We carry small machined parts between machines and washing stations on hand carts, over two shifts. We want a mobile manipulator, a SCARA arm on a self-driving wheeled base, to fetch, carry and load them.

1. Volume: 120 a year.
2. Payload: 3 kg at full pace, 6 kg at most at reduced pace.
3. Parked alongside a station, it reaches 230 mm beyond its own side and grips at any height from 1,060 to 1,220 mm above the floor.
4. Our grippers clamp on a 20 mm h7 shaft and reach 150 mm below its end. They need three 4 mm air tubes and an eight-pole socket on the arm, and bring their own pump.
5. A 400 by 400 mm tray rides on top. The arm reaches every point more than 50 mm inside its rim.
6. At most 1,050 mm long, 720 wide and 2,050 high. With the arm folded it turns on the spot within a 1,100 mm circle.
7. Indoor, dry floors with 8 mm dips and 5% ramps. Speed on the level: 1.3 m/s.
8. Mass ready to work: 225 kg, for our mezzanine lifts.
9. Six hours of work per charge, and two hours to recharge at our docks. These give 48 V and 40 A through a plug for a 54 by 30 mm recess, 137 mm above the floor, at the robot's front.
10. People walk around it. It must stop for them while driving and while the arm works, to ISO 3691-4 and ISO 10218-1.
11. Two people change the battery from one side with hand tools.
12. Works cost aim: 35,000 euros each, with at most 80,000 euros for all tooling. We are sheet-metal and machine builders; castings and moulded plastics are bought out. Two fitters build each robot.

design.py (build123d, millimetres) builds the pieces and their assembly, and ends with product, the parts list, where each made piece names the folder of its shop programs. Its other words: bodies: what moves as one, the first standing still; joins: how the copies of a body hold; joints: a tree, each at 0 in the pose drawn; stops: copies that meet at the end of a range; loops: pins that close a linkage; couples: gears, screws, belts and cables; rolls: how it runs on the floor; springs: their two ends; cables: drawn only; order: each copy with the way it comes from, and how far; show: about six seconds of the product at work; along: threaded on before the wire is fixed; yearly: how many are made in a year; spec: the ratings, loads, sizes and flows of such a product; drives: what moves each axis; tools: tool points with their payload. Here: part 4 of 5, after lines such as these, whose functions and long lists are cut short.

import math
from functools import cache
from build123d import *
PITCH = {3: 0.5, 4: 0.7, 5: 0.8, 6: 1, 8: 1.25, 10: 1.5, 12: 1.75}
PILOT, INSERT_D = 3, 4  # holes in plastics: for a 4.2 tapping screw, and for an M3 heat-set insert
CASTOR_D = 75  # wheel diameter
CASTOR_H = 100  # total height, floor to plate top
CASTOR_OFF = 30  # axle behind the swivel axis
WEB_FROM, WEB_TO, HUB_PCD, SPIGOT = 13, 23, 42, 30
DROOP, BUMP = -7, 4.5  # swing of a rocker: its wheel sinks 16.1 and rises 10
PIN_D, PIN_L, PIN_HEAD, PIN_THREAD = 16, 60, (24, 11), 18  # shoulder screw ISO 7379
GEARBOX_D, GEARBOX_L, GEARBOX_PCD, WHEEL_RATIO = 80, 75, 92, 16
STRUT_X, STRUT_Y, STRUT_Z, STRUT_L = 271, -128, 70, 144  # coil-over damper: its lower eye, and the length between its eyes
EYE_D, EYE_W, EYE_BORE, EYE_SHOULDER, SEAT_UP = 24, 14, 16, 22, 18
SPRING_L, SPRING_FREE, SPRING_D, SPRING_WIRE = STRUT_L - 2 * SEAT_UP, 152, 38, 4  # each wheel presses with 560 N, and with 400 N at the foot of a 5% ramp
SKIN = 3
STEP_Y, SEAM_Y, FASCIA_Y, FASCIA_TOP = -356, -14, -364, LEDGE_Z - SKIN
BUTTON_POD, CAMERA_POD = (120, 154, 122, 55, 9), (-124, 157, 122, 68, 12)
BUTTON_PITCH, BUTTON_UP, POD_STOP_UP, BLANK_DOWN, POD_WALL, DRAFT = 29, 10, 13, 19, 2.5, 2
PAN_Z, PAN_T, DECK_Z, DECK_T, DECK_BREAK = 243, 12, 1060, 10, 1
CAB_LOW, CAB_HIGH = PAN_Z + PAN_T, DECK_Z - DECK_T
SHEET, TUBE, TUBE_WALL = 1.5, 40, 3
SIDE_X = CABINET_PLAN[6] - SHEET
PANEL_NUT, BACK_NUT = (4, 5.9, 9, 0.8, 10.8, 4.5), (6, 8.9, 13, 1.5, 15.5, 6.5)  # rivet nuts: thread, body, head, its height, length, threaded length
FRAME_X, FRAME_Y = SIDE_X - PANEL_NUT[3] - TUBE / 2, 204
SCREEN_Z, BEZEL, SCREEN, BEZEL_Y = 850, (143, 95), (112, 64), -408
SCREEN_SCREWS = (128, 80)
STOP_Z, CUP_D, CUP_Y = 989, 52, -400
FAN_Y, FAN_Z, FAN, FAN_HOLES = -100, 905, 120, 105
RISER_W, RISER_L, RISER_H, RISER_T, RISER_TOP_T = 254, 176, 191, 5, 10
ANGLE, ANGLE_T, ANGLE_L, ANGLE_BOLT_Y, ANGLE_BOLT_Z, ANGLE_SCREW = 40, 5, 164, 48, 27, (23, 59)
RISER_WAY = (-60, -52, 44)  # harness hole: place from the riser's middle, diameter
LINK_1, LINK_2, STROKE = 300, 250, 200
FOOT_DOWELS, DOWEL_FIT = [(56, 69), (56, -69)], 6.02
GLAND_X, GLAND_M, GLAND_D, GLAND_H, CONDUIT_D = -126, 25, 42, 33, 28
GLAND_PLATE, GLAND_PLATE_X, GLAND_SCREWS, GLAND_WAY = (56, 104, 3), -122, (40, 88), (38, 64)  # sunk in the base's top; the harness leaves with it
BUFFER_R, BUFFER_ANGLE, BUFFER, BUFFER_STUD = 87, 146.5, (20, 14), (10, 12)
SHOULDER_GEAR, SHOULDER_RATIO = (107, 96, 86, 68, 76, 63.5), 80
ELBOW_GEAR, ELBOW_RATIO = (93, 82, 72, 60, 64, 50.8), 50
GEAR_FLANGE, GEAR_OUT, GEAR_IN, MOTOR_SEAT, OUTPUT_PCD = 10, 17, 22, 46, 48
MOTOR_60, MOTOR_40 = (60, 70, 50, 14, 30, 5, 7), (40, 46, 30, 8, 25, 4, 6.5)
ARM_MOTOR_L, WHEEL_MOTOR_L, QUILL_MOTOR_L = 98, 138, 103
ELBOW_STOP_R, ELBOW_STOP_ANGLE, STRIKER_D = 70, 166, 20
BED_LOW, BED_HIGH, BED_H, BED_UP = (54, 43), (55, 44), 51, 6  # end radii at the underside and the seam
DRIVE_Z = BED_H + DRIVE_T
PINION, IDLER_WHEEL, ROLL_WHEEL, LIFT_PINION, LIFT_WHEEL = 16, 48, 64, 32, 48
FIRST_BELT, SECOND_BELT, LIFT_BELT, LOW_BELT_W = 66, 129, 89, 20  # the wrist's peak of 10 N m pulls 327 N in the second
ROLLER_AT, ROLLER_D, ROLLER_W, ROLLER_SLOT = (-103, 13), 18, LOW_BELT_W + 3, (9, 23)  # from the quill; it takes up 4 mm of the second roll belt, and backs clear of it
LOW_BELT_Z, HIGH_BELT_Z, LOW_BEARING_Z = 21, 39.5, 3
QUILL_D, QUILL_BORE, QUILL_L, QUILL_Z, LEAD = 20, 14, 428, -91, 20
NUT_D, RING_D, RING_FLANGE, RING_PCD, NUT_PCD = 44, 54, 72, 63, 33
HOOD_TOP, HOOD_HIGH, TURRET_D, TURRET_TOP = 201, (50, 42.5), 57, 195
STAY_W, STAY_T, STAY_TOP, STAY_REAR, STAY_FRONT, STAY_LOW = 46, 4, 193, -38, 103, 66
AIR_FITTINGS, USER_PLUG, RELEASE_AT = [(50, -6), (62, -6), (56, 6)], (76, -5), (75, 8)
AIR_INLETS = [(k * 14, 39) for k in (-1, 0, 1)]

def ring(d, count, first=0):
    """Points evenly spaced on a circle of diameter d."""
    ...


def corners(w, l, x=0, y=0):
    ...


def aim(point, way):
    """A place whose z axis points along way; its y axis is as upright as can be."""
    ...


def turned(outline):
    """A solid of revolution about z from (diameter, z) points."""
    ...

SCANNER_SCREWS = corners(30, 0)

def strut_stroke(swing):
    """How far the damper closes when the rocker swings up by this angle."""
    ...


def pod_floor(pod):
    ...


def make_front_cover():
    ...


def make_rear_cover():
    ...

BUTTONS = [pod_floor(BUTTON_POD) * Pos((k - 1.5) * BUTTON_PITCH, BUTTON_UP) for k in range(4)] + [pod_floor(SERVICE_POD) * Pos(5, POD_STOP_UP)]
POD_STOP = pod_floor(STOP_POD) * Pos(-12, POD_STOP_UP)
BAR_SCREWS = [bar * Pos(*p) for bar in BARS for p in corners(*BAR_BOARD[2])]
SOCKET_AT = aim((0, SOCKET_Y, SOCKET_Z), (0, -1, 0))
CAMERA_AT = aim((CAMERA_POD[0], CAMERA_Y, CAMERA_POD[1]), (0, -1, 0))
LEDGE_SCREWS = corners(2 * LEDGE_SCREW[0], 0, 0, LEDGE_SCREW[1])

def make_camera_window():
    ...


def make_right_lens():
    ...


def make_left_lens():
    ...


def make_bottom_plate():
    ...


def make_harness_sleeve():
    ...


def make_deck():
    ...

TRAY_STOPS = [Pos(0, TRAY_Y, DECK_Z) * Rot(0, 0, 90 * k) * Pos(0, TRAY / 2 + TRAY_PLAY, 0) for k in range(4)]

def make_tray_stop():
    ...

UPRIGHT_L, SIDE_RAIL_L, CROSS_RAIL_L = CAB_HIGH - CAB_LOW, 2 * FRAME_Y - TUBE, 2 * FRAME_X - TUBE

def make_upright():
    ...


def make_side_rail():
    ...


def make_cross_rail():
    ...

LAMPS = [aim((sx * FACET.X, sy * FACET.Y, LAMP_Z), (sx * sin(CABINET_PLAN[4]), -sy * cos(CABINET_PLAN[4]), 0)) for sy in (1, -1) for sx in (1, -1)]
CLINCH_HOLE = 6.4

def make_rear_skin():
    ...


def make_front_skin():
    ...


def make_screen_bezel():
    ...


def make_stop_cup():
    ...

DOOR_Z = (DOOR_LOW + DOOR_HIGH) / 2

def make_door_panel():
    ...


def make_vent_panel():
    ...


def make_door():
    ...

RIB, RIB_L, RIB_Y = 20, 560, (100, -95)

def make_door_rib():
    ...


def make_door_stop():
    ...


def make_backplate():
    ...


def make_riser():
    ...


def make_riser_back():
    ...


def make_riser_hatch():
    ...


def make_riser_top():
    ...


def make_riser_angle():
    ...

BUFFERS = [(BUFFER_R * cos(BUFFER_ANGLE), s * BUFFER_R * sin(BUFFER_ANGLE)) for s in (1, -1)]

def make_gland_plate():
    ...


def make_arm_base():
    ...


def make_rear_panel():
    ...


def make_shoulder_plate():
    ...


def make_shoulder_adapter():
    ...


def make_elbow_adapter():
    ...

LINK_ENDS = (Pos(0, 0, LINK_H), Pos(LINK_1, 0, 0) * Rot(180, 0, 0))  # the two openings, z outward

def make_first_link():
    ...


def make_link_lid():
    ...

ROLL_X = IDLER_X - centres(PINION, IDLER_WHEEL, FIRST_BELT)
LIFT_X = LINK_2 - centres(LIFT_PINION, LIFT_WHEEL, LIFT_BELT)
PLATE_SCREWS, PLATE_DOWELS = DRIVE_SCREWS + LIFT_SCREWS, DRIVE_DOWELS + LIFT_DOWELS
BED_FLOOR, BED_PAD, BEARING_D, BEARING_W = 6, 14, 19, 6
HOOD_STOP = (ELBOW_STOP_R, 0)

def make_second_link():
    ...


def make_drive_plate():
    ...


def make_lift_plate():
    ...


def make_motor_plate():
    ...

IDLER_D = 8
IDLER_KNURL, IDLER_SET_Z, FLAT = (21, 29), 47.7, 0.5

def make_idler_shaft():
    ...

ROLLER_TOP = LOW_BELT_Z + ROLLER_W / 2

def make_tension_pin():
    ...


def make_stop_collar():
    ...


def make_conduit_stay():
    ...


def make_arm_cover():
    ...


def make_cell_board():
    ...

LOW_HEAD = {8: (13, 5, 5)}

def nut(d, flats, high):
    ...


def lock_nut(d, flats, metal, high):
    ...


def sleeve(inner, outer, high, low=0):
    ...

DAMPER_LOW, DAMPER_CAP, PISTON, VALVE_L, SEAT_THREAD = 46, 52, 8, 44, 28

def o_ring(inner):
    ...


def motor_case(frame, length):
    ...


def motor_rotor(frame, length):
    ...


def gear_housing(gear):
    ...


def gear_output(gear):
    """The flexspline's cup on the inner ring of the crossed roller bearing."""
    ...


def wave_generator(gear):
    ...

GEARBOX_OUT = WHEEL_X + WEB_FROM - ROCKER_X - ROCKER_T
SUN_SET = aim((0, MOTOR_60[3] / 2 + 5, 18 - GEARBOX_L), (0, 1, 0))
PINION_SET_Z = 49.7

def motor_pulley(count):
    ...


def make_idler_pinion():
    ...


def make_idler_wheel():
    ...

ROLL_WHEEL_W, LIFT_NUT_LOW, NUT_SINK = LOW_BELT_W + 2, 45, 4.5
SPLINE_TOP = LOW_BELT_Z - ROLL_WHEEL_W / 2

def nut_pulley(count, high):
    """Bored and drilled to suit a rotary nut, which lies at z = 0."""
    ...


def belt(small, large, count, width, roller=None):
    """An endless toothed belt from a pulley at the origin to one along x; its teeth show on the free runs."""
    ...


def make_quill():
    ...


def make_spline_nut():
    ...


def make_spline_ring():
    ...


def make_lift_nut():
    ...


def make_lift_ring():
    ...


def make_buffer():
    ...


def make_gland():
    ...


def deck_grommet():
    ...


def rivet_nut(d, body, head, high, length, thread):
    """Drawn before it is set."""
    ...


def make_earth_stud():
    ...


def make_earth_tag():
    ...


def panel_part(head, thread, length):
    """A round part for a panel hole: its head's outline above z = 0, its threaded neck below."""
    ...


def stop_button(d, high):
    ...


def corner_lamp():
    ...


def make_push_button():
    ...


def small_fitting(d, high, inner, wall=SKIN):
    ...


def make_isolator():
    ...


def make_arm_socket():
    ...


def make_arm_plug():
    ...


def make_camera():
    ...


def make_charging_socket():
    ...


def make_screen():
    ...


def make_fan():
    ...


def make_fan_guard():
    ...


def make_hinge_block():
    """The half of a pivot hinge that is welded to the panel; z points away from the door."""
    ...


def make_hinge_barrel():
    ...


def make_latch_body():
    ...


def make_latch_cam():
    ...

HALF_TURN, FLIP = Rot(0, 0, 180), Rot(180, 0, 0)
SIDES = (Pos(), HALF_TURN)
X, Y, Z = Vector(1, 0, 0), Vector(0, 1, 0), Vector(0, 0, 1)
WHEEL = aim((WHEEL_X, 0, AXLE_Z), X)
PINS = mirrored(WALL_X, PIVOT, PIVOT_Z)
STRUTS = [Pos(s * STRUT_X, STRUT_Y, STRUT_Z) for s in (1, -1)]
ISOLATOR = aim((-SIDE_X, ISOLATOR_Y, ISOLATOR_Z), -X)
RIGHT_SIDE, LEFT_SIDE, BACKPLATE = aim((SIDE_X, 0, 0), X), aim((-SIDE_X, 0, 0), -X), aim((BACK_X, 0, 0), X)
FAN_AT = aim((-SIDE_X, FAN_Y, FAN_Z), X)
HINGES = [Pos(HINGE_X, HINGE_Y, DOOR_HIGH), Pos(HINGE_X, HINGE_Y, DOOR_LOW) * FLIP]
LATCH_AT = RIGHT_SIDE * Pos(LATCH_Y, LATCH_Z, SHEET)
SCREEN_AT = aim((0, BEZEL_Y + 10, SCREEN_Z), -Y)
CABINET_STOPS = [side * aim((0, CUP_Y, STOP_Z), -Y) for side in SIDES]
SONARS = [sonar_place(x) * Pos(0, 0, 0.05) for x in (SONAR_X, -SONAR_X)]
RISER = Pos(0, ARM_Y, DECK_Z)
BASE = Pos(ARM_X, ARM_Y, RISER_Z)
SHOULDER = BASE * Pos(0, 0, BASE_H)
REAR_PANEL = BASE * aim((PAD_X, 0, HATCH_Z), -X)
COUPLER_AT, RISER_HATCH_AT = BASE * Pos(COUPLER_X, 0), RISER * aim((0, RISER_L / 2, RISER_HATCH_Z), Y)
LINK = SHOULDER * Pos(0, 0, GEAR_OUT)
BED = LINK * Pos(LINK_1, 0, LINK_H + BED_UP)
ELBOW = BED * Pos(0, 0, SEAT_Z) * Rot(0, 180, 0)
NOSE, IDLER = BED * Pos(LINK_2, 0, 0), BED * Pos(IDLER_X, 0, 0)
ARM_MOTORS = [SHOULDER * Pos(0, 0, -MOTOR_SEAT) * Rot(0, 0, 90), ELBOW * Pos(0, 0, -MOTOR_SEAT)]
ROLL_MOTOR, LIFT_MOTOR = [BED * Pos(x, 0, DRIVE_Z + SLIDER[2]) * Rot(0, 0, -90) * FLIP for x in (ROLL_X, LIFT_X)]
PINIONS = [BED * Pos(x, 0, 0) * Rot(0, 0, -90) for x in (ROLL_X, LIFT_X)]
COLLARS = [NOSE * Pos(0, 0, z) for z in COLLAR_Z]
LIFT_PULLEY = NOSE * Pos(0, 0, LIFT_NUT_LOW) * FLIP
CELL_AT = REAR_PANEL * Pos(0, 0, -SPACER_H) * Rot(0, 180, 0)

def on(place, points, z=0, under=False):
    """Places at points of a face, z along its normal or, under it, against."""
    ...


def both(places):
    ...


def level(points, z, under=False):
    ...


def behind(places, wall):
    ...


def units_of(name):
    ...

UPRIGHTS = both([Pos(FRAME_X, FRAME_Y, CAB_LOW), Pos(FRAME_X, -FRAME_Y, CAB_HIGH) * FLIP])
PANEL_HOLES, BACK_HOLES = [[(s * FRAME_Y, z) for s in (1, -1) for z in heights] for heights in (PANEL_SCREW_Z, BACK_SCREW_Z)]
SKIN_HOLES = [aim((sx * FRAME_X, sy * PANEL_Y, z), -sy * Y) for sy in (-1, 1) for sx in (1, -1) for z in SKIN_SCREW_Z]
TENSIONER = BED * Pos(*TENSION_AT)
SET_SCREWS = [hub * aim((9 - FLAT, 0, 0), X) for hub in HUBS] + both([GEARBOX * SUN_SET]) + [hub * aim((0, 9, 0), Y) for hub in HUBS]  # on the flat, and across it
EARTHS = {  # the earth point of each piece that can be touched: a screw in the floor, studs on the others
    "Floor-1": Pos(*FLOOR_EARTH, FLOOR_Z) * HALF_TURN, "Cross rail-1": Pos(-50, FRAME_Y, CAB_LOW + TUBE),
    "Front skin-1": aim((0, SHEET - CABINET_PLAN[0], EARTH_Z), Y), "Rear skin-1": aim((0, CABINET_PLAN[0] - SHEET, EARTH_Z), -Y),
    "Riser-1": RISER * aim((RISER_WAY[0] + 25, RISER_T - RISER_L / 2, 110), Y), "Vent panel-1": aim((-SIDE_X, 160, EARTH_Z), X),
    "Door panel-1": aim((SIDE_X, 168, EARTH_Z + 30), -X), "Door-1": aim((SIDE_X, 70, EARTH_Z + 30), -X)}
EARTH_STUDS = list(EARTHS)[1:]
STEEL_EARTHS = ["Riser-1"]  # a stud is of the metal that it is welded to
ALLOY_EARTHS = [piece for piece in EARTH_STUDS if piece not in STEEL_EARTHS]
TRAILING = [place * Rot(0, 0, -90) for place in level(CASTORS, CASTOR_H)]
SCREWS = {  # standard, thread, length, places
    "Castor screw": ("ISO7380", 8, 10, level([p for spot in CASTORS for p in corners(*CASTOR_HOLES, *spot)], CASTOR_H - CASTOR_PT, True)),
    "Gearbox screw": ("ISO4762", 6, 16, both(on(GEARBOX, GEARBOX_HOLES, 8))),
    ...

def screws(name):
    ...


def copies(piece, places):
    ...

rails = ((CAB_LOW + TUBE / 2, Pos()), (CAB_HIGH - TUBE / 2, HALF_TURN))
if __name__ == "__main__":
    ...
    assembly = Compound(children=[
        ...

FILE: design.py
        *copies(nut(3, 5.5, 2.4), behind(BAR_SCREWS, POD_WALL)),  # Light board nut
        *copies(sleeve(3, INSERT_D, 0, -3), level(LEDGE_SCREWS, FASCIA_TOP)),  # Ledge insert
        make_right_lens(),  # Right lens-1
        make_left_lens(),  # Left lens-1
        SOCKET_AT * Pos(0, 0, -SKIN) * make_charging_socket(),  # Charging socket-1
        CAMERA_AT * make_camera(),  # Obstacle camera-1
        pod_floor(CAMERA_POD) * make_camera_window(),  # Camera window-1
        *copies(make_push_button(), BUTTONS),  # Push button
        *copies(nut(19, 22, 3), behind(BUTTONS, POD_WALL)),  # Button nut
        POD_STOP * stop_button(30, 24),  # Base stop button-1
        make_front_cover(),  # Front cover-1
        make_rear_cover(),  # Rear cover-1
        *copies(panel_part([(26, 0), (26, 2), (20, 3), (0, 3)], 22, 30), SONARS),  # Ultrasonic sensor
        *copies(nut(22, 26, 4), behind([POD_STOP], POD_WALL) + behind(SONARS, SKIN + 0.25) + behind(CABINET_STOPS, 3) + behind(LAMPS, SHEET) + [ISOLATOR * Pos(0, 0, SHEET)]),  # Panel nut
        Pos(0, 0, PAN_Z) * make_bottom_plate(),  # Bottom plate-1
        make_harness_sleeve(),  # Harness sleeve-1
        *copies(make_upright(), UPRIGHTS),  # Upright
        *copies(make_side_rail(), [p for z, turn in rails for p in both([aim((FRAME_X, -SIDE_RAIL_L / 2, z), Y) * turn])]),  # Side rail
        *copies(make_cross_rail(), [p for z, turn in rails for p in both([aim((-CROSS_RAIL_L / 2, FRAME_Y, z), X) * turn])]),  # Cross rail
        *copies(rivet_nut(*PANEL_NUT), both(on(RIGHT_SIDE, PANEL_HOLES, -PANEL_NUT[3]))),  # Panel rivet nut
        *copies(rivet_nut(*BACK_NUT), on(BACKPLATE, BACK_HOLES, -BACK_NUT[3])),  # Backplate rivet nut
        Pos(0, 0, CAB_HIGH) * make_deck(),  # Deck-1
        RISER * Pos(*RISER_WAY[:2]) * deck_grommet(),  # Deck grommet-1
        *copies(make_tray_stop(), TRAY_STOPS),  # Tray stop
        BACKPLATE * make_backplate(),  # Backplate-1
        *units_of("Servo drive"),  # Servo drive
        *units_of("Arm controller"),  # Arm controller
        *units_of("Vision computer"),  # Vision computer
        *units_of("Network switch"),  # Network switch
        *units_of("Arm contactor"),  # Arm contactor
        *units_of("Braking resistor"),  # Braking resistor
        *units_of("Inverter"),  # Inverter
        *units_of("Earth block"),  # Earth block
        make_front_skin(),  # Front skin-1
        HALF_TURN * make_rear_skin(),  # Rear skin-1
        *copies(turned([(5, -0.9), (CLINCH_HOLE, -0.9), (CLINCH_HOLE, 0), (8.7, 0), (8.7, 2), (5, 2)]), behind(SKIN_HOLES, SHEET)),  # Clinch nut
        Pos(0, 0, SCREEN_Z) * make_screen_bezel(),  # Screen bezel-1
        *copies(sleeve(3, INSERT_D, 0, -5), on(SCREEN_AT, corners(*SCREEN_SCREWS), 0, True)),  # Screen insert
        SCREEN_AT * make_screen(),  # Touchscreen-1
        *copies(make_stop_cup(), both([Pos(0, 0, STOP_Z)])),  # Stop cup
        *copies(stop_button(40, 28), CABINET_STOPS),  # Cabinet stop button
        *copies(corner_lamp(), LAMPS[:2]),  # Green lamp
        *copies(corner_lamp(), LAMPS[2:]),  # Blue lamp
        RIGHT_SIDE * make_door_panel(),  # Door panel-1
        RIGHT_SIDE * Pos(0, 0, -SHEET) * make_door_stop(),  # Door stop-1
        RIGHT_SIDE * make_door(),  # Door-1
        *copies(make_door_rib(), level([(SIDE_X, y) for y in RIB_Y], DOOR_Z)),  # Door rib
        *copies(make_hinge_block(), HINGES),  # Hinge block
        *copies(make_hinge_barrel(), HINGES),  # Hinge barrel
        LATCH_AT * make_latch_body(),  # Latch-1
        LATCH_AT * Pos(0, 20) * make_latch_cam(),  # Latch cam-1
        LEFT_SIDE * make_vent_panel(),  # Vent panel-1
        ISOLATOR * make_isolator(),  # Isolator-1
        FAN_AT * make_fan(),  # Fan-1
        FAN_AT * Pos(0, 0, 25) * make_fan_guard(),  # Fan guard-1
        *copies(lock_nut(4, 7, 3.2, 5), on(FAN_AT, corners(FAN_HOLES, FAN_HOLES), 26.6)),  # Fan nut
        RISER * make_riser(),  # Riser-1
        RISER * aim((0, RISER_L / 2 - RISER_T, 0), Y) * make_riser_back(),  # Riser back-1
        RISER * Pos(0, 0, RISER_H - RISER_TOP_T) * make_riser_top(),  # Riser top-1
        RISER_HATCH_AT * make_riser_hatch(),  # Riser hatch-1
        COUPLER_AT * make_arm_socket(),  # Arm socket-1
        COUPLER_AT * make_arm_plug(),  # Arm plug-1
        EARTHS["Floor-1"] * sleeve(5.3, 10, 1),  # Earth washer-1
        *copies(make_earth_stud(), [EARTHS[piece] for piece in STEEL_EARTHS]),  # Earth stud
        *copies(make_earth_stud(), [EARTHS[piece] for piece in ALLOY_EARTHS]),  # Alloy stud
        *copies(make_earth_tag(), EARTHS.values()),  # Earth tag
        *copies(lock_nut(5, 8, 4.7, 6.2), [EARTHS[piece] * Pos(0, 0, 2) for piece in EARTH_STUDS]),  # Earth nut
        *copies(make_riser_angle(), [RISER * p for p in both([Pos(RISER_W / 2, 0)])]),  # Riser angle
        *copies(lock_nut(8, 13, 6.8, 9.2), behind(SCREWS["Angle bolt"][3], ANGLE_T + RISER_T)),  # Angle nut
        *copies(turned([(0, 0), (6, 0), (6, 17.5), (5, 18), (0, 18)]), on(BASE, FOOT_DOWELS, -RISER_TOP_T + 0.5)),  # Foot dowel
        BASE * make_arm_base(),  # Arm base-1
        REAR_PANEL * make_rear_panel(),  # Rear panel-1
        CELL_AT * make_cell_board(),  # Cell board-1
        SHOULDER * make_shoulder_plate(),  # Shoulder plate-1
        SHOULDER * gear_housing(SHOULDER_GEAR),  # Shoulder reducer housing-1
        SHOULDER * gear_output(SHOULDER_GEAR),  # Shoulder reducer output-1
        SHOULDER * Rot(0, 0, 90) * wave_generator(SHOULDER_GEAR),  # Shoulder wave generator-1
        SHOULDER * Pos(0, 0, -GEAR_FLANGE - 0.6) * o_ring(SHOULDER_GEAR[4]),  # Shoulder O-ring-1
        SHOULDER * make_shoulder_adapter(),  # Shoulder adapter-1
        *copies(motor_case(MOTOR_60, ARM_MOTOR_L), ARM_MOTORS),  # Arm motor
        *copies(motor_rotor(MOTOR_60, ARM_MOTOR_L), ARM_MOTORS),  # Arm motor rotor
        *copies(o_ring(MOTOR_60[2]), [motor * Pos(0, 0, 0.6) for motor in ARM_MOTORS]),  # Motor O-ring
        *copies(turned([(0, 0.3), (15, 0.3), (16, 0.8), (16, 4), (0, 4)]), [joint * Pos(0, 0, GEAR_OUT) for joint in (SHOULDER, ELBOW)]),  # Grease cap
        *copies(make_buffer(), on(SHOULDER, BUFFERS) + on(LINK, [(BUFFER_R, 0)], 0, True)),  # Buffer
        *copies(make_gland(), [SHOULDER * Pos(GLAND_X, 0), BED * Pos(0, 0, STAY_TOP)]),  # Conduit gland
        *copies(nut(GLAND_M, 30, 6), behind([SHOULDER * Pos(GLAND_X, 0)], GLAND_PLATE[2]) + behind([BED * Pos(0, 0, STAY_TOP)], STAY_T)),  # Gland nut
        SHOULDER * Pos(0, 0, -GLAND_PLATE[2]) * make_gland_plate(),  # Gland plate-1
        LINK * make_first_link(),  # First link-1
        *copies(make_link_lid(), [LINK * end for end in LINK_ENDS]),  # Link lid
        BED * make_second_link(),  # Second link-1
        BED * Pos(*HOOD_STOP) * sleeve(LOW_HEAD[8][0] - 0.04, STRIKER_D, 0, -LOW_HEAD[8][1]),  # Striker sleeve-1
        ELBOW * gear_housing(ELBOW_GEAR),  # Elbow reducer housing-1
        ELBOW * gear_output(ELBOW_GEAR),  # Elbow reducer output-1
        ELBOW * wave_generator(ELBOW_GEAR),  # Elbow wave generator-1
        ELBOW * Pos(0, 0, -GEAR_FLANGE - 0.6) * o_ring(ELBOW_GEAR[4]),  # Elbow O-ring-1
        ELBOW * make_elbow_adapter(),  # Elbow adapter-1
        NOSE * make_spline_ring(),  # Spline nut ring-1
        NOSE * make_spline_nut(),  # Spline nut-1
        NOSE * Pos(0, 0, SPLINE_TOP) * nut_pulley(ROLL_WHEEL, ROLL_WHEEL_W),  # Roll pulley-1
        IDLER * make_idler_shaft(),  # Idler shaft-1
        IDLER * make_idler_pinion(),  # Idler pinion-1
        IDLER * make_idler_wheel(),  # Idler pulley-1
        *copies(sleeve(IDLER_D, 11.5, BEARING_W), [IDLER * Pos(0, 0, z) for z in (LOW_BEARING_Z, BED_H)]),  # Idler bearing inner ring
        *copies(sleeve(11.6, BEARING_D, BEARING_W), [IDLER * Pos(0, 0, z) for z in (LOW_BEARING_Z, BED_H)]),  # Idler bearing outer ring

        IDLER * Pos(0, 0, LOW_BELT_Z) * belt(PINION, ROLL_WHEEL, SECOND_BELT, LOW_BELT_W, ROLLER_AT),  # Second roll belt-1
        TENSIONER * make_tension_pin(),  # Tension pin-1
        TENSIONER * sleeve(5.05, 8, ROLLER_TOP, ROLLER_TOP - ROLLER_W),  # Tension roller core-1
        TENSIONER * sleeve(8.1, ROLLER_D, ROLLER_TOP - 0.5, ROLLER_TOP - ROLLER_W + 0.5),  # Tension roller-1
        TENSIONER * Pos(0, 0, DRIVE_Z) * sleeve(5.3, 10, 1),  # Tension washer-1
        BED * Pos(ROLL_X, 0, HIGH_BELT_Z) * belt(PINION, IDLER_WHEEL, FIRST_BELT, 9),  # First roll belt-1
        BED * Pos(LIFT_X, 0, HIGH_BELT_Z) * belt(LIFT_PINION, LIFT_WHEEL, LIFT_BELT, 9),  # Lift belt-1
        *copies(turned([(0, 0), (4, 0), (4, 13.5), (3, 14), (0, 14)]), on(BED, PLATE_DOWELS, BED_H - 7)),  # Drive dowel
        BED * Pos(0, 0, BED_H) * make_drive_plate(),  # Drive plate-1
        BED * Pos(0, 0, BED_H) * make_lift_plate(),  # Lift plate-1
        *copies(make_motor_plate(), on(BED, [(ROLL_X, 0), (LIFT_X, 0)], DRIVE_Z)),  # Motor plate
        ROLL_MOTOR * motor_case(MOTOR_40, QUILL_MOTOR_L),  # Roll motor-1
        ROLL_MOTOR * motor_rotor(MOTOR_40, QUILL_MOTOR_L),  # Roll motor rotor-1
        LIFT_MOTOR * motor_case(MOTOR_40, QUILL_MOTOR_L),  # Lift motor-1
        LIFT_MOTOR * motor_rotor(MOTOR_40, QUILL_MOTOR_L),  # Lift motor rotor-1
        PINIONS[0] * motor_pulley(PINION),  # Roll pinion-1
        PINIONS[1] * motor_pulley(LIFT_PINION),  # Lift pinion-1
        *copies(turned([(0, -5), (4, -5), (4, 0), (0, 0)]), SET_SCREWS),  # Set screw
        NOSE * make_lift_ring(),  # Screw nut ring-1
        NOSE * make_lift_nut(),  # Screw nut-1
        LIFT_PULLEY * nut_pulley(LIFT_WHEEL, 11),  # Lift pulley-1
        NOSE * Pos(0, 0, QUILL_Z) * make_quill(),  # Quill-1
        *copies(make_stop_collar(), COLLARS),  # Stop collar
        BED * make_conduit_stay(),  # Conduit stay-1
        BED * make_arm_cover(),  # Arm cover-1
        *copies(small_fitting(8, HOOD_TOP - STAY_TOP + 7, 4, STAY_T), on(BED, AIR_FITTINGS, STAY_TOP)),  # Air fitting
        *copies(small_fitting(8, 7, 4), on(REAR_PANEL, AIR_INLETS, SKIN)),  # Air inlet
        BED * Pos(*USER_PLUG, STAY_TOP) * small_fitting(10, HOOD_TOP - STAY_TOP + 7, 0, STAY_T),  # User socket-1
        BED * Pos(*RELEASE_AT, STAY_TOP) * small_fitting(8, HOOD_TOP - STAY_TOP + 6, 0, STAY_T),  # Brake release button-1
        *screws("Castor screw"),  # Castor screw
        *screws("Gearbox screw"),  # Gearbox screw
        *screws("Motor screw"),  # Motor screw
        *screws("Wheel screw"),  # Wheel screw
        *screws("Hub cap screw"),  # Hub cap screw
        *screws("Strut screw"),  # Strut screw
        *screws("Battery screw"),  # Battery screw
        *screws("Runner screw"),  # Runner screw
        *screws("Tray stop screw"),  # Tray stop screw
        *screws("Unit screw"),  # Unit screw
        *screws("Earth screw"),  # Earth screw
        *screws("Backplate unit screw"),  # Backplate unit screw
        *screws("Board screw"),  # Board screw
        *screws("Sleeve screw"),  # Sleeve screw
        *screws("Scanner screw"),  # Scanner screw
        *screws("Nose screw"),  # Nose screw
        *screws("Load plate screw"),  # Load plate screw
        *screws("Bracket screw"),  # Bracket screw
        *screws("Foot screw"),  # Foot screw
        *screws("Skirt screw"),  # Skirt screw
        *screws("Cover screw"),  # Cover screw
        *screws("Ledge screw"),  # Ledge screw
        *screws("Fascia screw"),  # Fascia screw
        *screws("Socket screw"),  # Socket screw
        *screws("Camera screw"),  # Camera screw
        *screws("Light board screw"),  # Light board screw
        *screws("Post screw"),  # Post screw
        *screws("Frame screw"),  # Frame screw
        *screws("Skin screw"),  # Skin screw
        *screws("Panel screw"),  # Panel screw
        *screws("Backplate screw"),  # Backplate screw
        *screws("Fan screw"),  # Fan screw
        *screws("Screen screw"),  # Screen screw
        *screws("Angle bolt"),  # Angle bolt
        *screws("Angle screw"),  # Angle screw
        *screws("Arm foot screw"),  # Arm foot screw
        *screws("Hatch screw"),  # Hatch screw
        *screws("Arm socket screw"),  # Arm socket screw
        *screws("Gland plate screw"),  # Gland plate screw
        *screws("Rear panel screw"),  # Rear panel screw
        *screws("Cell board screw"),  # Cell board screw
        *screws("Reducer screw"),  # Reducer screw
        *screws("Wave generator screw"),  # Wave generator screw
        *screws("Shoulder plate screw"),  # Shoulder plate screw
        *screws("Output screw"),  # Output screw
        *screws("Lid screw"),  # Lid screw
        *screws("Elbow stop screw"),  # Elbow stop screw
        *screws("Elbow striker screw"),  # Elbow striker screw
        *screws("Spline ring screw"),  # Spline ring screw
        *screws("Roll pulley screw"),  # Roll pulley screw
        *screws("Lift pulley screw"),  # Lift pulley screw
        *screws("Lift ring screw"),  # Lift ring screw
        *screws("Small motor screw"),  # Small motor screw
        *screws("Motor plate screw"),  # Motor plate screw
        *screws("Roller screw"),  # Roller screw
        *screws("Tension screw"),  # Tension screw
        *screws("Drive plate screw"),  # Drive plate screw
        *screws("Stay screw"),  # Stay screw
        *screws("Collar screw"),  # Collar screw
        *screws("Roof screw"),  # Roof screw
        *screws("Lower tail screw"),  # Lower tail screw
        *screws("Upper tail screw"),  # Upper tail screw
    ])


def some(name, *numbers):
    return [f"{name}-{k}" for k in numbers]


def run(name, first=1, last=None):
    """Copies first to last; of a screw, all by default."""
    return some(name, *range(first, (last or len(SCREWS[name][3])) + 1))


def one(*names):
    return [f"{name}-1" for name in names]


def point(place, x=0, y=0, z=0):
    return [round(v, 3) for v in (place * Pos(x, y, z)).position]


def way(place, sign=1):
    return [round(sign * v, 5) for v in place.z_axis.direction]


UP, DOWN, RIGHT, LEFT, FRONT, REAR = [0, 0, 1], [0, 0, -1], [1, 0, 0], [-1, 0, 0], [0, -1, 0], [0, 1, 0]


def put(names, side=UP, travel=60):
    return {"put": names if isinstance(names, list) else [names], "from": side, "travel": travel}


def drive_in(name, first=1, last=None):
    """Screws that all come from one side."""
    return put(run(name, first, last), way(SCREWS[name][3][first - 1]), SCREWS[name][2] + 4)


def reach_in(name, numbers, side, aside=80, deep=0):
    """Screws that are brought in from the side, and then driven."""
    _, _, length, places = SCREWS[name]
    return {"put": some(name, *numbers), "path": [way(places[numbers[0] - 1], length + 4 + deep), [aside * v for v in side]]}


def earth_stud(piece):
    return f"Earth stud-{STEEL_EARTHS.index(piece) + 1}" if piece in STEEL_EARTHS else f"Alloy stud-{ALLOY_EARTHS.index(piece) + 1}"


def earth(piece, travel=15):
    """The stud is welded on before the coat, and masked; then tag and nut."""
    k = list(EARTHS).index(piece) + 1
    return [put(name, way(EARTHS[piece]), travel) for name in (earth_stud(piece), f"Earth tag-{k}", f"Earth nut-{k - 1}")]


def group(name, *steps):
    return {"group": name, "steps": [{"put": steps[0] if isinstance(steps[0], list) else [steps[0]]}, *steps[1:]]}


def panel_fit(part, lock, place):
    return [put(part, way(place), 50), put(lock, way(place, -1), 42)]


def made(material, finish):
    return {"material": material, "finish": finish}


def bought(name, finish, grams=None, material=None, threads=None, **more):
    return {k: v for k, v in {"bought": name, "finish": finish, "grams": grams, "material": material, "threads": threads, **more}.items() if v}


def tapped(d, points, top, end, pitch=None, male=False):
    return [{"male": male, "d": d, "pitch": pitch or PITCH[d], "from": [x, y, top], "to": [x, y, end]} for x, y in points]


def neck(d, length=14, pitch=1):
    return tapped(d, [(0, 0)], 0, -length, pitch, True)


def set_thread(z):
    return [{"male": False, "d": 4, "pitch": 0.7, "from": [9 * x, 9 * y, z], "to": [4 * x, 4 * y, z]} for x, y in ((1, 0), (0, 1))]


WHITE, BLACK, GRAPHITE = "#d3d6de paint", "black paint", "#3f434b paint"
STEEL, SHEET_ALLOY, ALLOY, CASTING = "mild steel S235", "aluminium 5052-H32", "aluminium 6061-T6", "aluminium A356"
MADE = {
    **dict.fromkeys(["Floor", "Side wall", "Bulkhead", "Front castor plate", "Rear castor plate", "Rocker", "Rocker hub", "Pivot ear", "Strut tower", "Load plate", "Post", "Skirt", "Skirt bracket",
                     "Fascia bracket", "Scanner bracket", "Scanner hanger", "Bracket foot"], made(STEEL, BLACK)),
    **dict.fromkeys(["Riser", "Riser back", "Riser top"], made(STEEL, WHITE)),
    **dict.fromkeys(["Upright", "Side rail", "Cross rail"], made(ALLOY, WHITE)),
    **dict.fromkeys(["Front skin", "Rear skin", "Door panel", "Vent panel", "Door", "Door rib", "Door stop", "Riser hatch", "Tray stop"], made(SHEET_ALLOY, WHITE)),
    **dict.fromkeys(["Arm base", "First link", "Second link"], made(CASTING, WHITE)),
    **dict.fromkeys(["Bottom plate", "Battery runner", "Deck", "Shoulder adapter", "Elbow adapter", "Drive plate", "Lift plate"], made(ALLOY, "aluminium")),
    **dict.fromkeys(["Rim", "Hub cap", "Shoulder plate"], made(ALLOY, BLACK)),
    **dict.fromkeys(["Link lid", "Rear panel", "Gland plate"], made(SHEET_ALLOY, WHITE)),
    **dict.fromkeys(["Motor plate", "Conduit stay"], made(STEEL, "zinc steel")),
    **dict.fromkeys(["Front cover", "Rear cover", "Arm cover"], made("ABS", WHITE)),
    **dict.fromkeys(["Screen bezel", "Stop cup"], made("PA12", WHITE)),
    **dict.fromkeys(["Right lens", "Left lens"], made("resin", "#ccf8c0 plastic")),
    **dict.fromkeys(["Light board", "Power board", "Cell board"], made("FR4", "green plastic")),
    **dict.fromkeys(["Strut pin", "Idler shaft", "Tension pin", "Stop collar"], made("steel C45", "blackened steel")),
    "Fascia": made("ABS", GRAPHITE), "Arch trim": made("PA12", BLACK), "Tyre": made("rubber NBR", "#e0861c rubber"), "Rocker spring": made("spring steel", "blackened steel"),
    "Camera window": made("acrylic", "#25282c plastic"), "Harness sleeve": made("PA12", "black plastic"), "Backplate": made("galvanised steel DX51D", "zinc steel"), "Riser angle": made(STEEL, "dark grey steel"),
}
CASTOR = "heavy swivel castor, top plate 77 x 67, 75 x 32 polyurethane on aluminium, 150 kg"
DAMPER = "hydraulic coil-over damper, 144 between its bushed eyes, stroke 52, with end cushions and a 24 V lock valve that is shut without power, holds 2 kN"
CONNECTOR = "keyed rectangular connector with latch, 16 power contacts of 10 A and 36 signal contacts"
WHEEL_GEARBOX = "planetary wheel gearbox, two stages, 16 to 1, 40 N m, sealed taper roller output bearings"
WHEEL_SERVO = "servo motor 60 flange, 48 V 400 W, 1.27 N m rated, 3.8 N m peak, 3000 rpm, absolute encoder, spring brake 1.5 N m"
ARM_SERVO = "servo motor 60 flange, 220 V 400 W, 1.27 N m rated, 3.8 N m peak, 6000 rpm, absolute encoder, shaft seal"
QUILL_SERVO = "servo motor 40 flange, 220 V 100 W, 0.32 N m rated, 0.95 N m peak, 6000 rpm, absolute encoder, spring brake 0.38 N m"
SHOULDER_UNIT = "strain wave reducer, cup unit 25, 80 to 1, 63 N m, with crossed roller bearing and seal"
ELBOW_UNIT = "strain wave reducer, cup unit 20, 50 to 1, 25 N m, with crossed roller bearing and seal"
SCREW_UNIT = "ball screw spline shaft 20 x 20, hollow, with rotary nut in angular contact bearing"
SPLINE_UNIT = "rotary ball spline nut 20 in angular contact bearing"
ROLLER = "smooth belt idler 18 x 22, bore 5, on two sealed ball bearings"
HINGE, LOCK = "concealed weld-on pivot hinge, aluminium, pin 5", "flush snap-in cabinet latch 23 x 61 with cam, opened by a key"
OUTPUT_THREADS = tapped(6, ring(OUTPUT_PCD, 8), GEAR_OUT, GEAR_OUT - 13)
KEYED_END = tapped(5, [(0, 0)], MOTOR_60[4], MOTOR_60[4] - 12)
BOUGHT = {
    "Castor top": bought(CASTOR, "zinc steel", 175, "zinc steel"), "Castor fork": bought(CASTOR, "zinc steel", 240, "zinc steel"), "Castor wheel": bought(CASTOR, "grey", 170, "polyurethane"),
    "Rocker bush": bought("flanged plain bearing 16 x 18 x 17, ISO 3547, PTFE on steel-backed bronze", "bronze", 8, "bronze"),
    "Rocker pin": bought("shoulder screw ISO 7379 16 x 60, M12, 12.9, ground", "blackened steel", 145, "alloy steel 42CrMo4", tapped(12, [(0, 0)], 0, -PIN_THREAD, male=True)),
    "Damper": bought(DAMPER, "black paint", 380, "steel"), "Damper rod": bought(DAMPER, "chrome", 130, "steel", tapped(SEAT_THREAD, [(0, 0)], SEAT_UP - 6, SEAT_UP + 6, 1, True)),
    "Spring seat": bought("spring seat nut M28 x 1 for a coil-over damper", "aluminium", 7, "aluminium", tapped(SEAT_THREAD, [(0, 0)], SEAT_UP - 5, SEAT_UP, 1)), "Strut washer": {"bought": "ISO7089 M10"},
    "Pin nut": bought("hexagon weld nut M12, DIN 929", BLACK, 16, STEEL, tapped(12, [(0, 0)], 0, 10)),
    "Angle nut": {"bought": "ISO7040 M8"}, "Fan nut": {"bought": "ISO10511 M4"}, "Earth nut": {"bought": "ISO7040 M5"}, "Earth washer": {"bought": "ISO7089 M5"}, "Tension washer": {"bought": "ISO7089 M5"}, "Clinch nut": {"bought": "CLINCH M5"},
    "Light board nut": {"bought": "ISO4032 M3"}, "Ledge insert": {"bought": "INSERT M3x3"}, "Screen insert": {"bought": "INSERT M3x5"},
    "Foot dowel": {"bought": "ISO2338 6x18"}, "Drive dowel": {"bought": "ISO2338 4x14"}, "Set screw": {"bought": "ISO4026 M4x5"},
    "Shoulder O-ring": {"bought": "ORING 76x1.5"}, "Elbow O-ring": {"bought": "ORING 64x1.5"},
    "Idler bearing inner ring": {"bought": "BEARING 698"}, "Idler bearing outer ring": {"bought": "BEARING 698"},
    "Wheel gearbox housing": bought(WHEEL_GEARBOX, "blackened steel", 1900, "steel", tapped(5, ring(MOTOR_60[1], 4, 45), -GEARBOX_L, 12 - GEARBOX_L)),
    "Wheel gearbox carrier": bought(WHEEL_GEARBOX, "bright steel", 1100, "steel", tapped(6, ring(HUB_PCD, 6), GEARBOX_OUT, GEARBOX_OUT - 13)),
    "Wheel gearbox sun": bought(WHEEL_GEARBOX, "bright steel", 120, "steel", [{"male": False, "d": 4, "pitch": 0.7, "from": point(SUN_SET, z=1), "to": point(SUN_SET, z=-5)}]),
    "Wheel motor": bought(WHEEL_SERVO, BLACK, 1350, "aluminium"), "Wheel motor rotor": bought(WHEEL_SERVO, "bright steel", 450, "steel", KEYED_END),
    "Arm motor": bought(ARM_SERVO, BLACK, 900, "aluminium"), "Arm motor rotor": bought(ARM_SERVO, "bright steel", 350, "steel", KEYED_END),
    "Roll motor": bought(QUILL_SERVO, BLACK, 520, "aluminium"), "Roll motor rotor": bought(QUILL_SERVO, "bright steel", 120, "steel"),
    "Lift motor": bought(QUILL_SERVO, BLACK, 520, "aluminium"), "Lift motor rotor": bought(QUILL_SERVO, "bright steel", 120, "steel"),
    "Shoulder reducer housing": bought(SHOULDER_UNIT, "dark grey steel", 900, "steel"), "Shoulder reducer output": bought(SHOULDER_UNIT, "bright steel", 420, "steel", OUTPUT_THREADS),
    "Shoulder wave generator": bought(SHOULDER_UNIT, "bright steel", 180, "steel"),
    "Elbow reducer housing": bought(ELBOW_UNIT, "dark grey steel", 600, "steel"), "Elbow reducer output": bought(ELBOW_UNIT, "bright steel", 270, "steel", OUTPUT_THREADS),
    "Elbow wave generator": bought(ELBOW_UNIT, "bright steel", 110, "steel"),
    "Quill": bought(SCREW_UNIT, "bright steel", 530, "bearing steel"), "Screw nut ring": bought(SCREW_UNIT, "blackened steel", 240, "bearing steel"),
    "Screw nut": bought(SCREW_UNIT, "bright steel", 480, "bearing steel", tapped(4, ring(NUT_PCD, 4, 45), LIFT_NUT_LOW, LIFT_NUT_LOW + 9)),
    "Spline nut ring": bought(SPLINE_UNIT, "blackened steel", 360, "bearing steel"), "Spline nut": bought(SPLINE_UNIT, "blackened steel", 440, "bearing steel", tapped(4, ring(NUT_PCD, 4, 45), SPLINE_TOP, SPLINE_TOP - 9)),
    "Roll pinion": bought("timing pulley 3MGT, 3 mm pitch, 16 teeth, 9 mm belt, bore 8", "aluminium", 8, "aluminium", set_thread(PINION_SET_Z)),
    "Lift pinion": bought("timing pulley 3MGT, 3 mm pitch, 32 teeth, 9 mm belt, bore 8", "aluminium", 26, "aluminium", set_thread(PINION_SET_Z)),
    "Idler pulley": bought("timing pulley 3MGT, 3 mm pitch, 48 teeth, 9 mm belt, bore 8", "aluminium", 46, "aluminium", set_thread(IDLER_SET_Z)),
    "Idler pinion": bought("timing pulley 3MGT, 3 mm pitch, 16 teeth, 20 mm belt, press bore 8", "aluminium", 7, "aluminium"),
    "Roll pulley": bought("timing pulley 3MGT, 3 mm pitch, 64 teeth, 20 mm belt, bore 22, four holes", "aluminium", 135, "aluminium"),
    "Lift pulley": bought("timing pulley 3MGT, 3 mm pitch, 48 teeth, 9 mm belt, bore 22, four holes", "aluminium", 30, "aluminium"),
    "First roll belt": bought("timing belt 3MGT (GT3), 3 mm pitch, 9 wide, endless, 198 long", "black rubber", 4, "rubber", flexible=True),
    "Second roll belt": bought("timing belt 3MGT (GT3), 3 mm pitch, 20 wide, endless, 387 long", "black rubber", 18, "rubber", flexible=True),
    "Lift belt": bought("timing belt 3MGT (GT3), 3 mm pitch, 9 wide, endless, 267 long", "black rubber", 6, "rubber", flexible=True),
    "Buffer": bought("stop pin 20 x 14, urethane sleeve on a steel core, with M10 stud", "dark grey rubber", 22, "polyurethane", neck(*BUFFER_STUD, 1.5)),
    "Striker sleeve": bought("urethane ring 13 x 20 x 5, 90 Shore A", "grey rubber", 1, "polyurethane"),
    "Arm socket": bought(CONNECTOR, "light grey plastic", 90, "PC"), "Arm plug": bought(CONNECTOR, "light grey plastic", 90, "PC"),
    "Isolator": bought("battery isolator switch 48 V 150 A, padlockable, 22 mm hole", "#d01828 plastic", 190, "PA6", tapped(22, [(0, 0)], 0, 10, 1, True)),
    "Air inlet": bought("snap-in bulkhead push-in fitting for 4 mm tube", "nickel", 4, "brass"),
    "Conduit gland": bought("conduit fitting M25 x 1.5 for corrugated conduit 28", "black plastic", 30, "PA6", neck(GLAND_M, 11, 1.5)),
    "Gland nut": bought("lock nut M25 x 1.5", "black plastic", 4, "PA6", tapped(GLAND_M, [(0, 0)], 0, 6, 1.5)),
    "Air fitting": bought("snap-in bulkhead push-in fitting for 4 mm tube, long", "nickel", 6, "brass"), "User socket": bought("snap-in round socket, 8 poles", "black plastic", 5, "PA6"),
    "Brake release button": bought("snap-in push button 8 mm, 24 V", "black plastic", 3, "PA6"),
    "Battery": bought("LiFePO4 battery 48 V 60 Ah with management board, on-off input, switched charge port with 50 A fuse, protection, thermistor and 80 A fuse", "dark blue paint", 32000, "steel"),
    "Wheel drive": bought("servo drive 48 V, 15 A rated, 45 A peak, with 24 V logic supply, safe torque off and brake output", "dark grey paint", 450, "aluminium"),
    "Converter": bought("DC converter 48 V to 24 V, 350 W", "aluminium", 600, "aluminium"),
    "Main contactor": bought("safety contactor 48 V 100 A, coil 24 V, with fused distribution studs on both sides", "black plastic", 500, "PA6"),
    "Floor camera": bought("floor code camera 24 V with ring light", "black plastic", 150, "aluminium"),
    "Navigation computer": bought("navigation computer 24 V 25 W with inertial sensor and WiFi radio", "dark grey paint", 700, "aluminium"),
    "Safety controller": bought("two-channel safety controller 24 V with scanner and encoder inputs, delayed and lamp outputs", "yellow plastic", 300, "PC"), "Sounder": bought("voice sounder 24 V 3 W", "black plastic", 90, "ABS"),
    "Servo drive": bought("servo drive 220 V, 2.8 A rated, 10 A peak, with 24 V logic supply, DC bus terminals, dynamic brake, safe torque off and brake output", "dark grey plastic", 900, "PC"),
    "Arm controller": bought("robot controller 24 V 30 W with real-time fieldbus", "dark grey paint", 1200, "aluminium"),
    "Vision computer": bought("fanless vision computer 24 V 45 W", "aluminium", 1500, "aluminium"), "Network switch": bought("Ethernet switch 24 V, 5 ports", "dark blue paint", 300, "steel"),
    "Arm contactor": bought("safety contactor 230 V 16 A, coil 24 V, with residual current breaker and terminals", "light grey plastic", 500, "PA6"),
    "Braking resistor": bought("braking resistor 50 ohm 100 W with thermal cut-out", "aluminium", 300, "aluminium"),
    "Inverter": bought("sine inverter 48 V to 230 V, 2 kVA", "aluminium", 5200, "aluminium"),
    "Laser scanner": bought("safety laser scanner 24 V, 270 degrees, switched protective fields, two OSSD outputs, Ethernet", "dark grey plastic", 200, "PC", tapped(4, SCANNER_SCREWS, 0, 9)),
    "Obstacle camera": bought("infrared depth camera, USB 5 V 3 W", "dark grey paint", 80, "aluminium"),
    "Charging socket": bought("docking charge socket 48 V 60 A with pilot pins", "black plastic", 120, "PA6"),
    "Bumper": bought("piezoelectric safety edge 24 x 15, self-adhesive", "#3c3f45 rubber", 300, "rubber EPDM"),
    "Push button": bought("panel push button 19 mm, 24 V", "dark grey steel", 22, "stainless steel", neck(19)),
    "Button nut": bought("panel nut M19 x 1", "nickel", 3, "brass", tapped(19, [(0, 0)], 0, 3, 1)), "Panel nut": bought("panel nut M22 x 1", "black plastic", 2, "PA6", tapped(22, [(0, 0)], 0, 4, 1)),
    "Base stop button": bought("emergency stop button 22 mm, head 30, two channels", "#d01828 plastic", 35, "PC", neck(22)),
    "Cabinet stop button": bought("emergency stop button 22 mm, head 40, two channels", "#d01828 plastic", 45, "PC", neck(22)),
    "Green lamp": bought("dome signal lamp 22 mm, green LED 24 V", "#ccf8c0 plastic", 25, "PC", neck(22)), "Blue lamp": bought("dome signal lamp 22 mm, blue LED 24 V", "#1565c8 plastic", 25, "PC", neck(22)),
    "Ultrasonic sensor": bought("ultrasonic sensor M22, 24 V", "black plastic", 30, "PBT", neck(22)),
    "Touchscreen": bought("touchscreen 5 inch, 24 V, rear mounting", "#25282c plastic", 300, "glass"), "Fan": bought("fan 120 x 25, 24 V 3 W", "black plastic", 160, "PBT"),
    "Fan guard": bought("wire finger guard for a 120 fan", "chrome", 30, "steel"),
    "Hinge block": bought(HINGE, WHITE, 10, ALLOY), "Hinge barrel": bought(HINGE, WHITE, 6, ALLOY),
    "Latch": bought(LOCK, "dark grey steel", 70, "zinc"), "Latch cam": bought(LOCK, "chrome", 15, "steel"),
    "Window grommet": bought("rubber grommet for a 100 x 34 hole in 6 mm plate", "black rubber", 9, "rubber", flexible=True),
    "Deck grommet": bought("rubber grommet for a 44 mm hole in 10 mm plate", "black rubber", 6, "rubber", flexible=True),
    "Panel rivet nut": bought("blind rivet nut M4, flat head, sheet 0.5-3, steel", "zinc steel", 1.4, "zinc steel", tapped(4, [(0, 0)], -5.5, -10)),
    "Backplate rivet nut": bought("blind rivet nut M6, flat head, sheet 0.5-3, steel", "zinc steel", 4.3, "zinc steel", tapped(6, [(0, 0)], -7.5, -14)),
    "Earth stud": bought("weld stud M5 x 12, ISO 13918 PT, steel 4.8, copper plated", "copper plated steel", 1.6, STEEL, tapped(5, [(0, 0)], 2, 12, male=True)),
    "Alloy stud": bought("weld stud M5 x 12, ISO 13918 PT, aluminium AlMg3", "aluminium", 0.6, "aluminium", tapped(5, [(0, 0)], 2, 12, male=True)),
    "Earth tag": bought("crimp ring terminal M5, 2.5 mm2", "tin", 1.2, "copper"), "Earth block": bought("earth terminal block, 10 ways, bonded through its feet", "brass", 120, "brass"),
    "Motor O-ring": {"bought": "ORING 50x1.5"}, "Grease cap": bought("end cap seal 16 x 4, NBR", "black rubber", 1, "rubber NBR"),
    "Tension roller": bought(ROLLER, "aluminium", 12, "aluminium"), "Tension roller core": bought(ROLLER, "bright steel", 5, "steel"),
    "Board spacer": bought("spacer sleeve 6 x 3.2 x 5", "aluminium", 0.3, "aluminium"),
}
SCREW_WORDS = {**dict.fromkeys(("Hub cap screw", "Skirt screw", "Cover screw", "Panel screw"), {"finish": "blackened steel"}),
               **dict.fromkeys(("Angle bolt", "Angle screw", "Collar screw", "Ledge screw", "Gland plate screw", "Roof screw", "Lower tail screw", "Upper tail screw"), {"finish": "zinc steel"}),
               **dict.fromkeys(("Elbow stop screw", "Elbow striker screw"), {"finish": "blackened steel", "grams": 8, "material": "steel", "threads": neck(8, 12, PITCH[8])})}
PIECES = {**{name: {"folder": name.lower().replace(" ", "_"), **entry} for name, entry in MADE.items()}, **BOUGHT,
          **{name: {"bought": f"{kind} {'' if kind == 'TAPPING' else 'M'}{d}x{length}", **SCREW_WORDS.get(name, {})} for name, (kind, d, length, _) in SCREWS.items()}}

BODIES, JOINTS, JOINS, COUPLES, DRIVES, STOPS, SPRINGS, LOOPS, MODULES = {"chassis": []}, [], [], [], [], [], [], [], []


def hinge(name, parent, child, place, span=None, **more):
    JOINTS.append({"name": name, "type": "hinge", "on": parent, "moves": child, "at": point(place), "axis": way(place), **({"range": span} if span else {}), **more})


def join(kind, first, *others):
    JOINS.extend([first, other, kind] for other in others)


# The lock valves open while the robot drives. Parked, they shut, so that the arm works on a rigid base as wide as the wheels' track: 605 N m lift it, against
# 510 N m from the stretched arm with its rated 3 kg at full speed. With more than 3 kg the controller holds the shoulder to 320 deg/s.
for k, (side, turn, strut) in enumerate(zip(("right", "left"), SIDES, STRUTS), 1):
    own = lambda *names: [f"{name}-{k}" for name in names]
    share = lambda name, count: (name, count * (k - 1) + 1, count * k)
    out, back = way(turn * WHEEL), way(turn * WHEEL, -1)
    pair = lambda name: some(name, k, k + 2)
    BODIES[f"{side} rocker"] = own("Rocker", "Rocker hub", "Wheel gearbox housing", "Wheel motor", "Strut pin", "Strut washer", "Strut screw") + pair("Rocker bush") + run(*share("Gearbox screw", 8)) + run(*share("Motor screw", 4))
    BODIES[f"{side} damper"], BODIES[f"{side} damper rod"] = own("Damper"), own("Damper rod", "Spring seat")
    BODIES[f"{side} wheel"] = own("Wheel gearbox carrier", "Rim", "Tyre", "Hub cap") + run(*share("Wheel screw", 6)) + run(*share("Hub cap screw", 12))
    BODIES[f"{side} wheel rotor"] = own("Wheel motor rotor", "Wheel gearbox sun") + [f"Set screw-{k + 3}"]
    hinge(f"{side} rocker", "chassis", f"{side} rocker", aim(point(PINS[k - 1]), -X), [DROOP, BUMP], holds_by=own("Damper", "Damper rod"))
    hinge(f"{side} damper", "chassis", f"{side} damper", aim(point(strut, z=STRUT_L), X))
    JOINTS.append({"name": f"{side} damper rod", "type": "slide", "on": f"{side} damper", "moves": f"{side} damper rod", "at": point(strut), "axis": UP, "range": [round(strut_stroke(a), 3) for a in (DROOP, BUMP)]})
    LOOPS.append({"between": [f"{side} damper rod", f"{side} rocker"], "at": point(strut), "axis": RIGHT})
    for name, parent in ((f"{side} wheel", f"{side} rocker"), (f"{side} wheel rotor", f"{side} rocker")):
        hinge(name, parent, name, aim(point(turn * WHEEL), X))
    STOPS += [{"joint": f"{side} rocker", "at": at, "between": own("Damper rod", "Damper")} for at in (DROOP, BUMP)]
    SPRINGS.append({"copy": f"Rocker spring-{k}", "from": [f"{side} damper rod", point(strut, z=SEAT_UP)], "to": [f"{side} damper", point(strut, z=SEAT_UP + SPRING_L)]})
    COUPLES.append({"follows": f"{side} wheel rotor", "drive": f"{side} wheel", "ratio": WHEEL_RATIO, "between": own("Wheel gearbox sun", "Wheel gearbox carrier"), "unit": True})
    DRIVES.append({"joint": f"{side} wheel", "by": own("Wheel motor", "Wheel motor rotor"), "rated": 18, "peak": 54, "speed": 1010, "brake": True})
    join("weld", f"Side wall-{k}", "Floor-1", "Bulkhead-1", "Bulkhead-2", "Front castor plate-1", "Rear castor plate-1", *own("Strut tower", "Pin nut"))  # MAG fillets
    join("weld", "Floor-1", f"Pivot ear-{k}")
    join("weld", f"Bulkhead-{k}", "Floor-1", ("Front castor plate-1", "Rear castor plate-1")[k - 1])
    join("weld", f"Rocker-{k}", f"Rocker hub-{k}")  # a fillet on the wheel's side; the bore is reamed afterwards
    join("press", f"Rocker hub-{k}", *pair("Rocker bush"))
    join("overmould", f"Tyre-{k}", f"Rim-{k}")
    join("glue", f"Bumper-{k}", f"Skirt-{k}")
    MODULES += [
        group(f"{side} wheel", f"Rim-{k}", {"put": own("Tyre"), "in_place": "poured"}),
        group(f"{side} rocker", f"Rocker-{k}", put(f"Rocker hub-{k}", out, 20), put(f"Rocker bush-{k}", back, 20), put(f"Rocker bush-{k + 2}", out, 20)),
        {"put": [f"@{side} rocker"], "path": [[0, -42, 0], [120 * v for v in out]]}, put(f"Rocker pin-{k}", out, 90),
        group(f"{side} gearmotor", own("Wheel gearbox housing", "Wheel gearbox carrier", "Wheel gearbox sun"), put(own("Wheel motor", "Wheel motor rotor"), back), drive_in(*share("Motor screw", 4)), put(f"Set screw-{k + 3}", UP, 40)),
        put(f"@{side} gearmotor", out, 300), drive_in(*share("Gearbox screw", 8)),
        group(f"{side} strut", own("Damper", "Damper rod"), put(f"Rocker spring-{k}", DOWN, 150), put(f"Spring seat-{k}", DOWN, 35), put(pair("Strut pin"), back, 30)),
        put(f"@{side} strut", out), put(pair("Strut washer"), out, 10), put(pair("Strut screw"), out, 45),
        put(f"@{side} wheel", out), drive_in(*share("Wheel screw", 6)), put(f"Hub cap-{k}", out, 20), drive_in(*share("Hub cap screw", 12))]

for k, place in enumerate(TRAILING, 1):
    BODIES[f"castor {k}"], BODIES[f"castor wheel {k}"] = [f"Castor fork-{k}"], [f"Castor wheel-{k}"]
    hinge(f"castor {k} swivel", "chassis", f"castor {k}", place)
    hinge(f"castor wheel {k}", f"castor {k}", f"castor wheel {k}", place * aim((-CASTOR_OFF, 0, CASTOR_D / 2 - CASTOR_H), Y))

BODIES |= {
    "door": one("Door", "Latch") + run("Hinge barrel", 1, 2) + run("Door rib", 1, 2) + [earth_stud("Door-1"), f"Earth tag-{len(EARTHS)}", f"Earth nut-{len(EARTH_STUDS)}"], "latch cam": one("Latch cam"),
    "first link": one("First link", "Shoulder reducer output", "Elbow reducer output") + ["Buffer-3"] + run("Grease cap", 1, 2) + run("Link lid", 1, 2) + run("Output screw") + run("Lid screw") + run("Elbow stop screw"),
    "shoulder rotor": one("Arm motor rotor", "Shoulder wave generator", "Wave generator screw"),
    "second link": one("Second link", "Elbow reducer housing", "Elbow O-ring", "Elbow adapter", "Spline nut ring", "Second roll belt", "First roll belt", "Lift belt", "Drive plate", "Lift plate", "Roll motor",
                       "Lift motor", "Screw nut ring", "Conduit stay", "Arm cover", "User socket", "Brake release button", "Elbow striker screw", "Striker sleeve")
    + one("Tension pin", "Tension roller core", "Tension washer", "Tension screw", "Roller screw") + ["Arm motor-2", "Motor O-ring-2", "Conduit gland-2", "Gland nut-2"] + run("Drive dowel", 1, 4) + run("Motor screw", 13) + run("Reducer screw", 9) + run("Air fitting", 1, 3)
    + [c for name in ("Idler bearing outer ring", "Motor plate") for c in run(name, 1, 2)]
    + [c for name in ("Spline ring screw", "Lift ring screw", "Small motor screw", "Motor plate screw", "Drive plate screw", "Stay screw", "Roof screw", "Lower tail screw", "Upper tail screw") for c in run(name)],
    "elbow rotor": ["Arm motor rotor-2", "Elbow wave generator-1", "Wave generator screw-2"],
    "spline nut": one("Spline nut", "Roll pulley") + run("Roll pulley screw"),
    "idler": one("Idler shaft", "Idler pinion", "Idler pulley") + some("Set screw", 3, 8) + run("Idler bearing inner ring", 1, 2),
    "roll rotor": one("Roll motor rotor", "Roll pinion") + some("Set screw", 1, 6), "tension roller": one("Tension roller"),
    "quill": one("Quill") + run("Stop collar", 1, 2) + run("Collar screw"),
    "screw nut": one("Screw nut", "Lift pulley") + run("Lift pulley screw"),
    "lift rotor": one("Lift motor rotor", "Lift pinion") + some("Set screw", 2, 7),
}
DOOR_SWING = 108
hinge("door", "chassis", "door", HINGES[0], [0, DOOR_SWING], holds_by=["Latch cam-1", "Door stop-1"], after={"latch": -90})
hinge("latch", "door", "latch cam", LATCH_AT * Pos(0, 20), [-90, 0], holds_by=["Latch cam-1", "Door stop-1"])  # its lever, detent and stops lie inside the latch
hinge("shoulder", "chassis", "first link", SHOULDER, [-132, 132])
hinge("shoulder rotor", "chassis", "shoulder rotor", SHOULDER)
hinge("elbow", "first link", "second link", BED, [-150, 150])
hinge("elbow rotor", "second link", "elbow rotor", BED)
hinge("wrist", "second link", "spline nut", NOSE, [-360, 360])
JOINTS.append({"name": "lift", "type": "slide", "on": "spline nut", "moves": "quill", "at": point(NOSE), "axis": UP, "range": [-STROKE, 0]})
for name, place in (("idler", IDLER), ("roll rotor", PINIONS[0]), ("screw nut", NOSE), ("lift rotor", PINIONS[1]), ("tension roller", TENSIONER)):
    hinge(name, "second link", name, place)  # the roller idles on the belt's back and has no couple
COUPLES += [
    {"follows": "shoulder rotor", "drive": "shoulder", "ratio": -SHOULDER_RATIO, "between": one("Shoulder wave generator", "Shoulder reducer output"), "unit": True},
    {"follows": "elbow rotor", "drive": "elbow", "ratio": ELBOW_RATIO, "between": one("Elbow wave generator", "Elbow reducer housing"), "unit": True},
    {"follows": "idler", "drive": "wrist", "between": one("Idler pinion", "Roll pulley"), "belt": "Second roll belt-1"},
    {"follows": "roll rotor", "drive": "idler", "between": one("Roll pinion", "Idler pulley"), "belt": "First roll belt-1"},
    {"follows": "screw nut", "drive": "lift", "ratio": -360 / LEAD, "between": one("Screw nut", "Quill"), "unit": True},  # it also turns with the wrist, one to one
    {"follows": "lift rotor", "drive": "screw nut", "between": one("Lift pinion", "Lift pulley"), "belt": "Lift belt-1"}]
DRIVES += [
    {"joint": "shoulder", "by": one("Arm motor", "Arm motor rotor"), "rated": 63, "peak": 137, "speed": 400},
    {"joint": "elbow", "by": ["Arm motor-2", "Arm motor rotor-2"], "rated": 25, "peak": 56, "speed": 630},
    {"joint": "lift", "by": one("Lift motor", "Lift motor rotor"), "rated": 130, "peak": 390, "speed": 1100, "brake": True, "with": "wrist"},
    {"joint": "wrist", "by": one("Roll motor", "Roll motor rotor"), "rated": 3.4, "peak": 10, "speed": 2360, "brake": True}]  # the quill stays up only if both its nuts are held
STOPS += [{"joint": "door", "at": 0, "between": one("Door", "Door stop")}, {"joint": "door", "at": DOOR_SWING, "between": one("Door", "Door panel")}]

join("weld", "Load plate-1", *run("Post", 1, 4))
for low in (0, 2):  # each rail between its two uprights
    for name, k, ends in (("Side rail", 1, (1, 2)), ("Side rail", 2, (3, 4)), ("Cross rail", 1, (1, 4)), ("Cross rail", 2, (2, 3))):
        join("weld", f"{name}-{k + low}", *some("Upright", *ends))
join("weld", "Riser-1", "Riser back-1", "Riser top-1")

join("weld", "Riser back-1", "Riser top-1")
join("weld", "Door panel-1", "Door stop-1", "Hinge block-1", "Hinge block-2")  # the stop by spots, the hinges by TIG
join("weld", "Door-1", "Hinge barrel-1", "Hinge barrel-2", "Door rib-1", "Door rib-2")
for piece in EARTH_STUDS:
    join("weld", earth_stud(piece), piece)  # stud welding, before the coat
for k in range(12):  # a rivet nut's neck is folded behind the wall: crimp
    join("crimp", f"Upright-{k // 3 + 1}", f"Panel rivet nut-{k + 1}")
join("crimp", "Upright-4", "Backplate rivet nut-1", "Backplate rivet nut-2")
join("crimp", "Upright-3", "Backplate rivet nut-3", "Backplate rivet nut-4")
for k in range(6):
    join("snap", f"Bulkhead-{k // 3 + 1}", f"Window grommet-{k + 1}")  # its lip is squeezed through the hole
join("snap", "Deck-1", "Deck grommet-1")
join("press", "Shoulder reducer output-1", "Grease cap-1")
join("press", "Elbow reducer output-1", "Grease cap-2")
join("snap", "Door-1", "Latch-1")
join("press", "Front skin-1", *run("Clinch nut", 1, 6))
